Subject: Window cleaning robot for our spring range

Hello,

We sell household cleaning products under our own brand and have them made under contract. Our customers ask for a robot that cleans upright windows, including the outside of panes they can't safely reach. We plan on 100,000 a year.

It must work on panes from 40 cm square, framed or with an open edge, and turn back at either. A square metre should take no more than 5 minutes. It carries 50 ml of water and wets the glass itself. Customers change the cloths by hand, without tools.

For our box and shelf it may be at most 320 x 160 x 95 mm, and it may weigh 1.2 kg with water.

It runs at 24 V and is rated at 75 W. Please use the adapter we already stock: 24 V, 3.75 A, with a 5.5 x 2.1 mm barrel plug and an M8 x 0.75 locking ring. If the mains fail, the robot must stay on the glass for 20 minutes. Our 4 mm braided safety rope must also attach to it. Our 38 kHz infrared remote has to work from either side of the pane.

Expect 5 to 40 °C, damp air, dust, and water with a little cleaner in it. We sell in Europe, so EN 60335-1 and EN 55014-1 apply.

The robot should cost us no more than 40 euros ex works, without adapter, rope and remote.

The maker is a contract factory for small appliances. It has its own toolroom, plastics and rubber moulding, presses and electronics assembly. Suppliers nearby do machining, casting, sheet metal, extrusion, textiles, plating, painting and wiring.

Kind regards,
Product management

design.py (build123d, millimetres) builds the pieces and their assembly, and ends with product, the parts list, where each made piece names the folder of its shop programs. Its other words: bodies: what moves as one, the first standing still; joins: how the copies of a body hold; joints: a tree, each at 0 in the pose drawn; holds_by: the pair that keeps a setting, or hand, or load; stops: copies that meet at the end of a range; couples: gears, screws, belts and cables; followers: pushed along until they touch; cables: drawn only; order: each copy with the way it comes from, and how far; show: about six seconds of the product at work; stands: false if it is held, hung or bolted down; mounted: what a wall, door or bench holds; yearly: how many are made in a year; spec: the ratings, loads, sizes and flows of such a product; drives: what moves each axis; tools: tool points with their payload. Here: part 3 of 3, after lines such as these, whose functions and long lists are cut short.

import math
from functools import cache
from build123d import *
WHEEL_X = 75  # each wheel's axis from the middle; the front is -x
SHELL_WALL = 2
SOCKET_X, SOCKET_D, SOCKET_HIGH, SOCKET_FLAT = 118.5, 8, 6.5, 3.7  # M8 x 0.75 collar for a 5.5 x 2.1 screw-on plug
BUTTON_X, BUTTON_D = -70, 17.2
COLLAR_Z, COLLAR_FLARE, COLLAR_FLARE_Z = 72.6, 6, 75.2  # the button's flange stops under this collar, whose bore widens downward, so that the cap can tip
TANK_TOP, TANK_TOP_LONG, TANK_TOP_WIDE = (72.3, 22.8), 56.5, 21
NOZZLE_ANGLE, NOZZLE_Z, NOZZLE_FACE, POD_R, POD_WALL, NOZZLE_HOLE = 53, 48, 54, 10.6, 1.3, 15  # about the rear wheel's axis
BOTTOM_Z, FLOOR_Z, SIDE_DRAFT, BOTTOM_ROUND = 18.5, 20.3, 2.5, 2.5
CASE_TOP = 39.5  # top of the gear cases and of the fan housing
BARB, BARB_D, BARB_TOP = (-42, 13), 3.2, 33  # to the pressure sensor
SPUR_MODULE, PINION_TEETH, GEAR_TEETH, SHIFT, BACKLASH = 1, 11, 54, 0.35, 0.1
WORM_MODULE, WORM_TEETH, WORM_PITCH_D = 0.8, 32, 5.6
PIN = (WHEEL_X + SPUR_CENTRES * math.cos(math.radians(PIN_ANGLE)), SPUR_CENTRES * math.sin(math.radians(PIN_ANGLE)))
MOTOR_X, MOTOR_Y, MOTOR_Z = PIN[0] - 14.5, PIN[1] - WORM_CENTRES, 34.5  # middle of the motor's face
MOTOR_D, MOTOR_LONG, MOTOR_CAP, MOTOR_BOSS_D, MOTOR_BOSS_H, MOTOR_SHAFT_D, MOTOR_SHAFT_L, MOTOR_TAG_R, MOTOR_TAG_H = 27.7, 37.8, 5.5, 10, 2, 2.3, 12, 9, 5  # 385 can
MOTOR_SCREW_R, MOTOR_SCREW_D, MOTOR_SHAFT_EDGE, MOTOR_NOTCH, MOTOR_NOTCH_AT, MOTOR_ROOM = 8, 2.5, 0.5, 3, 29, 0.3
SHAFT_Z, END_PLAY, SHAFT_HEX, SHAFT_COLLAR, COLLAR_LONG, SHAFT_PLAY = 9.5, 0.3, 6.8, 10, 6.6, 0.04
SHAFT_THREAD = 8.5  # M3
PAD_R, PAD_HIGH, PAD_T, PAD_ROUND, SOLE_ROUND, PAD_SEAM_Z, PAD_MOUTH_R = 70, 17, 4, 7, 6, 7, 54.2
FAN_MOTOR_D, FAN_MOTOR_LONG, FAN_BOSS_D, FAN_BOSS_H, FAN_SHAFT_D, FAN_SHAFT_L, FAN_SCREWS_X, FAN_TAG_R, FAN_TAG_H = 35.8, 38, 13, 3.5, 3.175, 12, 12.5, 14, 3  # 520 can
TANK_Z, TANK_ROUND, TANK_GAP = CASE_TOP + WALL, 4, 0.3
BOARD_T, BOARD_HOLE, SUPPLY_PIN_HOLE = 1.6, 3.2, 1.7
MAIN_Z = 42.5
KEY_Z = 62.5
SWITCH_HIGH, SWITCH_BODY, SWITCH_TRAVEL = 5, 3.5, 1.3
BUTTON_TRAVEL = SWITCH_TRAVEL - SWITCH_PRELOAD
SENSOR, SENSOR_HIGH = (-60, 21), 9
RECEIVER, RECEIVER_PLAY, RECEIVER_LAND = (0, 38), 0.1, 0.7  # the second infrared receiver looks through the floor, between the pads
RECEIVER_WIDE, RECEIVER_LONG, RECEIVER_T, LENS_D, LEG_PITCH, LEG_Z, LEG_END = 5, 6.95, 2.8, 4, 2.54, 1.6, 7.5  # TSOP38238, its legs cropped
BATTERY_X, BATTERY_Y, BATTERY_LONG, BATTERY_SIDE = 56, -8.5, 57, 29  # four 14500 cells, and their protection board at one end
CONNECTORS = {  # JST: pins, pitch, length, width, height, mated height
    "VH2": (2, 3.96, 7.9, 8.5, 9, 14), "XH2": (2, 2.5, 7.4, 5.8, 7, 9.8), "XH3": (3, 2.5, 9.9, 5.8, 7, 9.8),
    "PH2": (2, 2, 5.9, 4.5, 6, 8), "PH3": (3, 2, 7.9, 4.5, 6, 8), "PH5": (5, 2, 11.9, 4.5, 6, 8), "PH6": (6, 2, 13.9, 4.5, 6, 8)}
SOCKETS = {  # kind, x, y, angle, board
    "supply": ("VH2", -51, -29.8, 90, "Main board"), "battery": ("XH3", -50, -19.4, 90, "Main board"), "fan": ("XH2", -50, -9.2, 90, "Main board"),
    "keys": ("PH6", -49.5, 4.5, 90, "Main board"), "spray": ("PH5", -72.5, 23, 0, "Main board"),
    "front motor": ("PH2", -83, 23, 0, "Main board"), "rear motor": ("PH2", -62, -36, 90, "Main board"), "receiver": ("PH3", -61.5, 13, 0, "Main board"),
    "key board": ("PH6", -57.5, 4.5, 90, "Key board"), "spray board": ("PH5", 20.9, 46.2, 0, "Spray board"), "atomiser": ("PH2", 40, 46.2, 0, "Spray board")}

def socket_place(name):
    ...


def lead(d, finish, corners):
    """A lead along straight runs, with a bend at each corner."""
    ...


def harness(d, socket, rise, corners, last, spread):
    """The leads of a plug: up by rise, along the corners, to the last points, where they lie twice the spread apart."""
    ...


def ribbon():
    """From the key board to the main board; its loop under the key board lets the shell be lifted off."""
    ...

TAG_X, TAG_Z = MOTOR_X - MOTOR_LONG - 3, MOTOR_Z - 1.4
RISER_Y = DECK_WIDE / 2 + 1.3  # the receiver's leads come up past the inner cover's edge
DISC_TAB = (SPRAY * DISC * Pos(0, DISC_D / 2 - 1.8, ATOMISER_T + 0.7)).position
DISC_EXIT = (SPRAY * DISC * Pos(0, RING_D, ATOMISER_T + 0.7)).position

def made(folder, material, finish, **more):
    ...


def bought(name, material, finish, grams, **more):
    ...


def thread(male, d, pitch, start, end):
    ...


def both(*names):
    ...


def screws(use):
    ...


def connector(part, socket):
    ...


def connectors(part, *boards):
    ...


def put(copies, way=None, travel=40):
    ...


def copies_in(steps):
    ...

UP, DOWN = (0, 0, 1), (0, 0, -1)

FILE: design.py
OUT = (math.cos(math.radians(NOZZLE_ANGLE)), math.sin(math.radians(NOZZLE_ANGLE)), 0)
ENDS = [("front", 1, -1), ("rear", 2, 1)]  # name, number of its copies, sign of its x
DRIVE_MOTOR = "brushed DC motor 385, 24 V, 11000 rpm at 15 mN m and 1 A, stall 95 mN m, with ball bearings, cooling windows and suppression capacitors"
FAN_MOTOR = "brushed DC motor 520, 18 V, 19500 rpm at 17 mN m and 2.5 A, vented at both ends, with knurled shaft and suppression capacitors"
TACT_SWITCH = "long-travel tactile switch 6 x 6 x 5, surface mount, 2.5 N, closes at 1 mm of its 1.3"

ORDER = [
    put(["Chassis-1"]), put(both("Axle bush"), DOWN, 20),
    # Each gear frame is built up aside. Its worm, wheel, pin and pinion then take 1.5 g of PAO grease with PTFE, NLGI 2, which is safe on plastics
    *[step for end, k, s in ENDS for step in (
        {"group": f"{end} axle", "steps": [put([f"Output shaft-{k}"]), put([f"Output gear-{k}"], UP, 20)]}, put([f"@{end} axle"], UP),
        {"group": f"{end} motor", "steps": [put([f"Drive motor-{k}", f"Drive motor shaft-{k}"]), put([f"Worm-{k}"], (s, 0, 0), 20)]},
        {"group": f"{end} gears", "steps": [put([f"Gear frame-{k}"]), put([f"Worm bush-{k}"], (-s, 0, 0), 35), put([f"@{end} motor"], (-s, 0, 0), 35),
                                            put([f"Drive screw with nylon patch-{2 * k - n}" for n in (1, 0)], (s, 0, 0), 35),
                                            put([f"Worm wheel-{k}"], (0, s, 0), 25), put([f"Gear pin-{k}"], UP, 25)]},
        put([f"@{end} gears"], UP))],
    put(screws("gear frames"), UP), put(["Infrared receiver-1"], UP, 15),
    {"group": "cover", "steps": [put(["Inner cover-1"]), put(["Chamber gasket-1"], DOWN, 10)]},
    put(["@cover"], UP), put(screws("cover"), UP),
    {"group": "rotor", "steps": [put(["Impeller-1"]), put(["Impeller shroud-1"], DOWN, 10)]},
    {"group": "fan", "steps": [put(["Fan housing-1"]), put(["Fan motor-1", "Fan motor shaft-1"], UP), put(both("Motor screw with nylon patch"), DOWN, 20),
                               put(["@rotor"], DOWN, 20)]},  # the rotor is then balanced, which isn't listed
    put(["@fan"], UP), put(screws("fan"), UP),
    {"group": "main board", "steps": [put(["Main board-1"]), put(["Pressure sensor-1", *connectors("Header", "Main board")], UP, 10)]},
    put(["@main board"], UP), put(screws("main board"), UP),
    {"group": "spray board", "steps": [put(["Spray board-1"]), put(connectors("Header", "Spray board"), UP, 10)]},
    put(["@spray board"], UP), put(screws("spray board"), UP),
    {"group": "atomiser", "steps": [put(["Atomiser ring-1"]), put(["Atomiser disc-1"], OUT, 10)]},
    {"group": "tank floor", "steps": [put(["Tank floor-1"]), put(["Wick mat-1"], UP, 15), put(["Breather-1"], DOWN, 10)]},
    {"group": "tank", "steps": [put(["Tank-1"]), put(["@tank floor"], DOWN, 15), put(["Wick-1"], OUT, 35), put(["@atomiser"], OUT, 15), put(["Tank seal-1"], UP, 20)]},
    put(["@tank"], UP), put(screws("tank"), UP), put(["Battery tape-1"], UP), put(["Battery-1"], UP),
    {"group": "keys", "steps": [put(["Key board-1"]), put(["Switch-1", "Switch plunger-1"], UP, 10), put(connectors("Header", "Key board"), UP, 10), put(connectors("Plug", "Key board"), UP, 15)]},
    {"group": "shell", "steps": [put(["Shell-1"]), put(both("Vent grille"), DOWN, 50), put(["Window-1"], DOWN, 50), put(["Button-1"], DOWN, 55), put(["@keys"], DOWN, 50), put(screws("key board"), DOWN, 50),
                                 put(["Power socket-1"], DOWN), put(["Socket nut-1"], UP, 20)]},
    put(connectors("Plug", "Main board", "Spray board"), UP, 20),  # the shell stands on its side by the body; the battery's plug goes in last
    put(["@shell"], UP, 70), put(screws("shell"), DOWN), put(["Nozzle guard-1"], OUT, 20), put(["Filler plug-1"], UP, 20),
    put(both("Wheel seal"), DOWN, 20),
    *[step for end, k, _ in ENDS for step in ({"group": f"{end} wheel", "steps": [put([f"Wheel hub-{k}"]), put([f"Wheel-{k}"], DOWN, 15)]}, put([f"@{end} wheel"], DOWN, 20))],
    put(both("Wheel screw with nylon patch"), DOWN, 20),
    *[step for end, k, _ in ENDS for step in (
        {"group": f"{end} cloth", "steps": [put([f"Pad skirt-{k}"]), put([f"Hem elastic-{k}"], DOWN, 15), put([f"Pad sole-{k}"], DOWN, 10)]},
        {"group": f"{end} pad", "steps": [put([f"Pad ring-{k}"]), put([f"@{end} cloth"], DOWN, 25)]}, put([f"@{end} pad"], DOWN, 25))],
]

MOVING = {
    **{f"{end} wheel": [f"{name}-{k}" for name in ("Pad sole", "Pad skirt", "Hem elastic", "Pad ring", "Wheel", "Wheel hub", "Wheel screw with nylon patch", "Output shaft", "Output gear")] for end, k, _ in ENDS},
    **{f"{end} worm wheel": [f"Worm wheel-{k}"] for end, k, _ in ENDS},
    **{f"{end} rotor": [f"Drive motor shaft-{k}", f"Worm-{k}"] for end, k, _ in ENDS},
    "fan": ["Fan motor shaft-1", "Impeller-1", "Impeller shroud-1"],
    "button": ["Button-1"],
    "plunger": ["Switch plunger-1"],
}

product = {
    "name": "Window cleaning robot",
    "yearly": 100000,
    "pieces": {
        "Shell": made("shell", "ABS", "#f2f1ec plastic"),
        "Vent grille": made("grille", "ABS", "#f2f1ec plastic"),
        "Chassis": made("chassis", "ABS", "black plastic"),
        "Inner cover": made("cover", "ABS", "black plastic"),
        "Chamber gasket": made("gasket", "foam", "dark grey foam"),
        "Gear frame": made("gear_frame", "PA6-GF30", "dark grey plastic"),
        "Worm": made("worm", "free-cutting steel 11SMnPb30", "steel"),
        "Worm wheel": made("worm_wheel", "acetal (POM)", "white plastic"),
        "Output gear": made("output_gear", "PA6-GF30", "#e8e2cf plastic"),
        "Output shaft": made("shaft", "stainless steel 304", "stainless steel", threads=[thread(False, 3, 0.5, (0, 0, SHAFT_Z), (0, 0, SHAFT_Z + SHAFT_THREAD))]),
        "Wheel seal": made("seal", "foam", "black foam"),
        "Wheel": made("wheel", "ABS", "black plastic"),
        "Wheel hub": made("wheel_hub", "zinc", "zinc"),
        "Pad ring": made("pad_ring", "ABS", "black plastic"),
        "Pad skirt": made("pad_skirt", "fabric", "#8a8a8c fabric"),
        "Pad sole": made("pad_sole", "fabric", "#8a8a8c fabric"),
        "Fan housing": made("fan_housing", "ABS", "black plastic"),
        "Impeller": made("impeller", "PA6-GF30", "dark grey plastic"),
        "Impeller shroud": made("shroud", "PA6-GF30", "dark grey plastic"),
        "Tank": made("tank", "ABS", "#1d1b1d plastic"),
        "Tank floor": made("tank_floor", "ABS", "#1d1b1d plastic"),
        "Tank seal": made("tank_seal", "silicone", "black rubber"),
        "Wick mat": made("wick_mat", "felt", "white felt"),
        "Filler plug": made("filler_plug", "silicone", "#bdbdbb rubber"),
        "Atomiser ring": made("atomiser_ring", "silicone", "white rubber"),
        "Nozzle guard": made("nozzle_guard", "silicone", "#e6e5e1 rubber"),
        "Window": made("window", "PC", "#0b0b0d plastic"),
        "Button": made("button", "ABS", "chrome"),
        "Main board": made("main_board", "FR4", "green plastic"),
        "Key board": made("key_board", "FR4", "green plastic"),
        "Spray board": made("spray_board", "FR4", "green plastic"),
        "Battery tape": made("battery_tape", "foam", "dark grey foam"),
        "Axle bush": bought("flanged sintered bush 8 x 12 x 12, flange 16 x 2", "sintered bronze", "bronze", 6),
        "Worm bush": bought("flanged sintered bush 3 x 6 x 4, flange 9 x 1.5", "sintered bronze", "bronze", 0.9),
        "Gear pin": {"bought": "ISO2338 5x22"},
        "Drive motor": bought(DRIVE_MOTOR, "steel", "zinc steel", 72, threads=[thread(False, MOTOR_SCREW_D, 0.45, (x, 0, 0), (x, 0, -5)) for x in (-MOTOR_SCREW_R, MOTOR_SCREW_R)]),
        "Drive motor shaft": bought(DRIVE_MOTOR, "steel", "steel", 0.8),
        "Fan motor": bought(FAN_MOTOR, "steel", "zinc steel", 125, threads=[thread(False, 3, 0.5, (x, 0, 0), (x, 0, -5)) for x in (-FAN_SCREWS_X, FAN_SCREWS_X)]),
        "Fan motor shaft": bought(FAN_MOTOR, "steel", "steel", 1.2),
        "Atomiser disc": bought("ultrasonic mesh atomiser disc 16 mm, 110 kHz, 2 W", "stainless steel 316", "stainless steel", 1),
        "Wick": bought("humidifier wick rod 8 mm of polyester fibre, cut to length", "felt", "white felt", 0.3),
        "Hem elastic": bought("round elastic cord 2 mm, sewn into a ring of 85 mm", "rubber", "grey rubber", 0.9),
        "Breather": bought("self-adhesive waterproof vent 7.6 mm, a membrane on a polyester carrier", "PET", "white plastic", 0.02),
        "Power socket": bought("DC barrel socket 5.5 x 2.1 with M8 x 0.75 collar, 24 V 5 A", "brass", "nickel", 4,
                               threads=[thread(True, SOCKET_D, 0.75, (0, 0, SHELL_WALL), (0, 0, SHELL_WALL + SOCKET_HIGH))]),
        "Socket nut": bought("panel nut M8 x 0.75, 10 across flats", "brass", "nickel", 0.6, threads=[thread(False, SOCKET_D, 0.75, (0, 0, 0), (0, 0, 2))]),
        "Pressure sensor": bought("gauge pressure sensor XGZP6859D, -10 kPa, I2C, 3.3 V", "PPS", "black plastic", 0.5),
        "Infrared receiver": bought("infrared receiver TSOP38238, 38 kHz, 2.5 to 5.5 V", "epoxy", "black plastic", 0.3),
        "Switch": bought(TACT_SWITCH, "PA6", "black plastic", 0.25),
        "Switch plunger": bought(TACT_SWITCH, "acetal", "grey plastic", 0.03),
        **{f"Header {kind}": bought(f"JST {kind[:2]} board header, {row[0]} pins", "PA6", "white plastic", 0.2 * row[0]) for kind, row in CONNECTORS.items()},
        **{f"Plug {kind}": bought(f"JST {kind[:2]} crimp plug, {row[0]} pins, keyed", "PA6", "white plastic", 0.15 * row[0]) for kind, row in CONNECTORS.items()},
        "Battery": bought("lithium-ion battery pack 4S 14500, 14.8 V 0.8 Ah, 2 A lasting, with protection board and thermistor", "PVC sleeve", "#1457d6 plastic", 86),
        "Wheel screw with nylon patch": {"bought": "ISO7045 M3x6"},
        "Motor screw with nylon patch": {"bought": "ISO7045 M3x6"},
        "Drive screw with nylon patch": {"bought": "ISO7045 M2.5x5"},
        "Tapping screw": {"bought": "TAPPING 2.9x9.5"},
    },
    # One pad grips the glass, and its drive swings the body round it, while the other wipes. They take turns; only the front pad's turn is listed.
    # The show turns the wiping pad both ways; on the glass the controller keeps it to the sense whose reaction lifts the body
    "bodies": {**MOVING, "body": [copy for copy in copies_in(ORDER) if not any(copy in body for body in MOVING.values())]},
    "stands": False, "mounted": ["Pad sole-1"],  # nothing is bolted: both pads hang on an upright pane by suction and friction, and at rest it lies on them
    # Welds are ultrasonic
    "joins": [
        *[[f"{a}-{k}", f"{b}-{k if twin else 1}", how] for k in (1, 2) for a, b, twin, how in (
            ("Axle bush", "Chassis", False, "press"), ("Worm bush", "Gear frame", True, "press"), ("Gear pin", "Gear frame", True, "press"),
            ("Wheel", "Wheel hub", True, "overmould"), ("Hem elastic", "Pad skirt", True, "sew"),
            ("Vent grille", "Shell", False, "glue"), ("Wheel seal", "Chassis", False, "glue"), ("Worm", "Drive motor shaft", True, "press"),
            ("Output gear", "Output shaft", True, "press"), ("Pad ring", "Wheel", True, "snap"), ("Pad skirt", "Pad sole", True, "sew"))],
        ["Chamber gasket-1", "Inner cover-1", "glue"], ["Impeller-1", "Fan motor shaft-1", "press"], ["Impeller shroud-1", "Impeller-1", "weld"],
        ["Tank floor-1", "Tank-1", "weld"], ["Breather-1", "Tank floor-1", "glue"], ["Filler plug-1", "Tank-1", "press"], ["Atomiser ring-1", "Tank-1", "press"], ["Nozzle guard-1", "Shell-1", "snap"],
        ["Wick mat-1", "Tank floor-1", "press"], ["Wick-1", "Tank-1", "press"], ["Tank seal-1", "Tank-1", "press"],
        ["Window-1", "Shell-1", "glue"], ["Infrared receiver-1", "Chassis-1", "glue"], ["Battery tape-1", "Inner cover-1", "glue"], ["Battery-1", "Battery tape-1", "glue"],
        ["Switch-1", "Key board-1", "solder"], ["Pressure sensor-1", "Main board-1", "solder"],
        *[[connector("Header", name), f"{row[-1]}-1", "solder"] for name, row in SOCKETS.items()],
        *[[connector("Plug", name), connector("Header", name), "press"] for name in SOCKETS],  # held by their friction locks or latches, and pulled by hand
    ],
    "joints": [
        {"name": "front wheel", "type": "hinge", "on": "front wheel", "moves": "body", "at": [-WHEEL_X, 0, BOTTOM_Z], "axis": DOWN},
        {"name": "rear wheel", "type": "hinge", "on": "body", "moves": "rear wheel", "at": [WHEEL_X, 0, BOTTOM_Z], "axis": UP},
        *[joint for end, _, s in ENDS for joint in (
            {"name": f"{end} worm wheel", "type": "hinge", "on": "body", "moves": f"{end} worm wheel", "at": [s * PIN[0], s * PIN[1], MOTOR_Z], "axis": UP},
            {"name": f"{end} rotor", "type": "hinge", "on": "body", "moves": f"{end} rotor", "at": [s * MOTOR_X, s * MOTOR_Y, MOTOR_Z], "axis": [s, 0, 0]})],
        {"name": "fan", "type": "hinge", "on": "body", "moves": "fan", "at": [0, 0, CASE_TOP], "axis": DOWN},
        {"name": "button", "type": "slide", "on": "body", "moves": "button", "at": [BUTTON_X, 0, COLLAR_Z], "axis": DOWN, "range": [0, BUTTON_TRAVEL],
         "holds_by": ["Button-1", "Switch plunger-1"]},  # the switch's own spring keeps the button up
        {"name": "plunger", "type": "slide", "on": "body", "moves": "plunger", "at": [BUTTON_X, 0, KEY_Z + BOARD_T + SWITCH_BODY], "axis": DOWN, "range": [0, BUTTON_TRAVEL]},
    ],
    "followers": [{"joint": "plunger", "between": ["Switch plunger-1", "Button-1"], "toward": -1}],
    "stops": [{"joint": "button", "at": 0, "between": ["Button-1", "Shell-1"]}, {"joint": "button", "at": BUTTON_TRAVEL, "between": ["Button-1", "Switch-1"]}],
    "couples": [couple for end, k, _ in ENDS for couple in (
        {"follows": f"{end} worm wheel", "drive": f"{end} wheel", "ratio": -GEAR_TEETH / PINION_TEETH, "between": [f"Worm wheel-{k}", f"Output gear-{k}"]},
        {"follows": f"{end} rotor", "drive": f"{end} worm wheel", "ratio": -WORM_TEETH, "between": [f"Worm-{k}", f"Worm wheel-{k}"]})],
    "drives": [
        # Ratio 32 x 54 / 11 = 157, so 11,000 rpm gives 70. Greased (friction 0.08) the worm's lead of 8.2 degrees passes 0.62, and spur gears and bushes 0.87 of that:
        # 15 mN m gives 1.27 N m, and the bridge's limit of 1.4 A gives 1.8. The worm doesn't lock itself; the bridge brakes the motor of a pad that stands.
        # The wiping pad takes 29 N x 58 mm x its friction of 0.5 to 0.7, and 0.08 for its seal: 0.92 to 1.26 N m. The gripping one lifts 1.05 kg at 75 mm, 0.85 with its seal.
        # Each drive wipes half of the time, so that its worm sheds about 3 W in the mean. Soaked pads, of friction under 0.4, slip.
        *[{"joint": f"{end} wheel", "by": [f"Drive motor-{k}", f"Drive motor shaft-{k}"], "rated": 1.25, "peak": 1.8, "speed": 420} for end, k, _ in ENDS],
        # The impeller's rim runs at 71 m/s, which gives 2,800 Pa, or 29 N under each pad.
        # On the battery the controller holds the fan at 13.3 V and 18 W: 1,550 Pa and 16 N a pad, for 34 minutes on nine tenths of a new pack's 11.8 Wh, with 0.7 W for the electronics.
        {"joint": "fan", "by": ["Fan motor-1", "Fan motor shaft-1"], "rated": 0.017, "peak": 0.02, "speed": 117000},
    ],
    "tools": [{"on": "Tank-1", "at": [*TANK_TOP, TANK_Z], "payload_kg": 0.05}],
    # Rails: 24 V, 3.75 A from the adapter through the socket, "supply" plug and a 5 A fuse; 14.8 V, 1.5 A from the battery through the "battery" plug and a 4 A fuse.
    #   Two diodes join them to the motor rail; a step-down converter makes 3.3 V, 0.2 A of it.
    #   Charger U3 gives the battery 0.25 A up to 16.8 V, ends the charge, and reads the pack's thermistor; the controller holds it off while the drives run.
    #   From the adapter: fan 1.9 A, wiping drive 1 A, swinging drive 0.2 A, 75 W in all; 3.7 A with the atomiser on and the wiping drive at its limit.
    # Fan, 2.5 A: MOSFET Q1, "fan" pair. Its motor is wound for 18 V, so that the battery can drive it; on the adapter Q1 pulses it at 75%.
    # Drive motors, 1.4 A at most: bridges U4 and U5, "front motor" and "rear motor" pairs; their shunts sense the frame. They stop when the adapter fails.
    # Atomiser, 2 W: the spray board's bridge and coil, fed by the five "spray" leads, one of which tells of a dry disc; "atomiser" pair.
    # Pressure sensor (by its tube), and gyroscope with accelerometer in one chip: I2C on the main board. All boards are varnished once soldered.
    # Button, lamps and infrared receiver: key board, six-way ribbon. At a press the controller stops both bridges; the fan runs on, or the robot would fall.
    # Second infrared receiver, for commands through the pane: 3.3 V by the three "receiver" leads, soldered and sleeved at its legs; both receivers pull the same input low.
    "cables": [
        # The supply's pair lies in two forks, and its loop behind the socket lets the shell stand on its side by the body while the plugs go in
        *harness(1.8, "supply", 6, [(-40, -22, 64), (-33, -22, 46), (-18, -31, 43), (20, -31, 43), (36, -28, 49.5), (78, -28, 49.5), (94, -20, 44.5), (110, -20, 44.5),
                                    (130, -11, 28), (133, 6, 28), (122, 14, 30)], [(106, 0, 40.5), (SOCKET_X - 1.1, 0, 40.5)], (0, -2.5, 0)),
        *harness(1.4, "battery", 5.5, [(-37, -15, 59), (-18, -25, 54), (6, -25, 54)], [(19, -14, 56), (BATTERY_X - BATTERY_LONG / 2, -14, 56)], (0, -0.8, 0)),
        *harness(1.5, "fan", 12, [], [(-26, 0, 78), (-1.4, 0, CASE_TOP + FAN_MOTOR_LONG + 1.7)], (0, -FAN_TAG_R, 0)),
        *harness(1.2, "rear motor", 4.5, [(-50, -38, 55), (-36, -45, 36), (-22, -48, 30), (6, -49.5, 31), (16, -54.5, 22.8), (26, -52, 22.8)],
                 [(TAG_X, MOTOR_Y, 22.8), (TAG_X, MOTOR_Y, TAG_Z)], (0, -MOTOR_TAG_R, 0)),
        *harness(1.2, "front motor", 5, [(-74, 32, 56), (-48, 32.5, 53), (-26, 34, 49.5), (-8, 45, 38), (-7, 50, 29), (-16, 54.5, 22.8), (-26, 52, 22.8)],
                 [(-TAG_X, -MOTOR_Y, 22.8), (-TAG_X, -MOTOR_Y, TAG_Z)], (0, MOTOR_TAG_R, 0)),
        *harness(0.8, "spray", 4, [(-63, 28, 56), (-44, 27, 52), (-20, 27.5, 47), (2, 34, 48.5)],
                 [(socket_place("spray board") * Pos(0, 0, CONNECTORS["PH5"][5] + up)).position for up in (3.8, 0)], (-1, 0, 0)),
        *harness(0.7, "atomiser", 3.5, [(50, 50, 47.5), (60, 52, 31), (90, 46, 30)], [tuple(DISC_EXIT), tuple(DISC_TAB)], (-0.35 * OUT[1], 0.35 * OUT[0], 0)),
        *harness(0.8, "receiver", 4, [(-50, 17, 55.5), (-36, 21, 49), (-24, 22, 42.5), (-10, 30, 42.5)],
                 [(RECEIVER[0], y, z) for y, z in ((41, 42.5), (RISER_Y, 35), (RISER_Y, FLOOR_Z + LEG_Z), (RECEIVER[1] + LEG_END - 1.5, FLOOR_Z + LEG_Z))], (LEG_PITCH / 2, 0, 0)),
        *ribbon(),
        lead(4.5, "clear", [(*SENSOR, MAIN_Z + BOARD_T + SENSOR_HIGH - 4), (*SENSOR, 66), (*BARB, 66), (*BARB, BARB_TOP - 4)]),  # silicone tube of 2.5 bore, pushed 4 over both nipples
    ],
    "order": ORDER,
    "show": [
        {"move": {"button": BUTTON_TRAVEL}, "seconds": 0.3}, {"move": {"button": 0}, "light": True, "seconds": 0.3},
        {"move": {"fan": 1440}, "seconds": 0.8},
        {"move": {"fan": 3600, "front wheel": -30, "rear wheel": -360}, "seconds": 1.2, "steady": True},
        {"move": {"fan": 7920, "front wheel": 30, "rear wheel": 360}, "seconds": 2.4, "steady": True},
        {"move": {"fan": 10080, "front wheel": 0, "rear wheel": 0}, "seconds": 1.2, "steady": True},
    ],
    "spec": {
        "size": [290, 140, 85], "grams": 1010, "volts": 24, "watts": 75, "run_hours": 0.33,  # the battery only keeps the fan going
        "flows": [{"of": "air", "in": [s * (WHEEL_X - 38), 0, PAD_T + 1], "out": [0, s * 32, 64], "bore": 2} for s in (-1, 1)],
    },
}
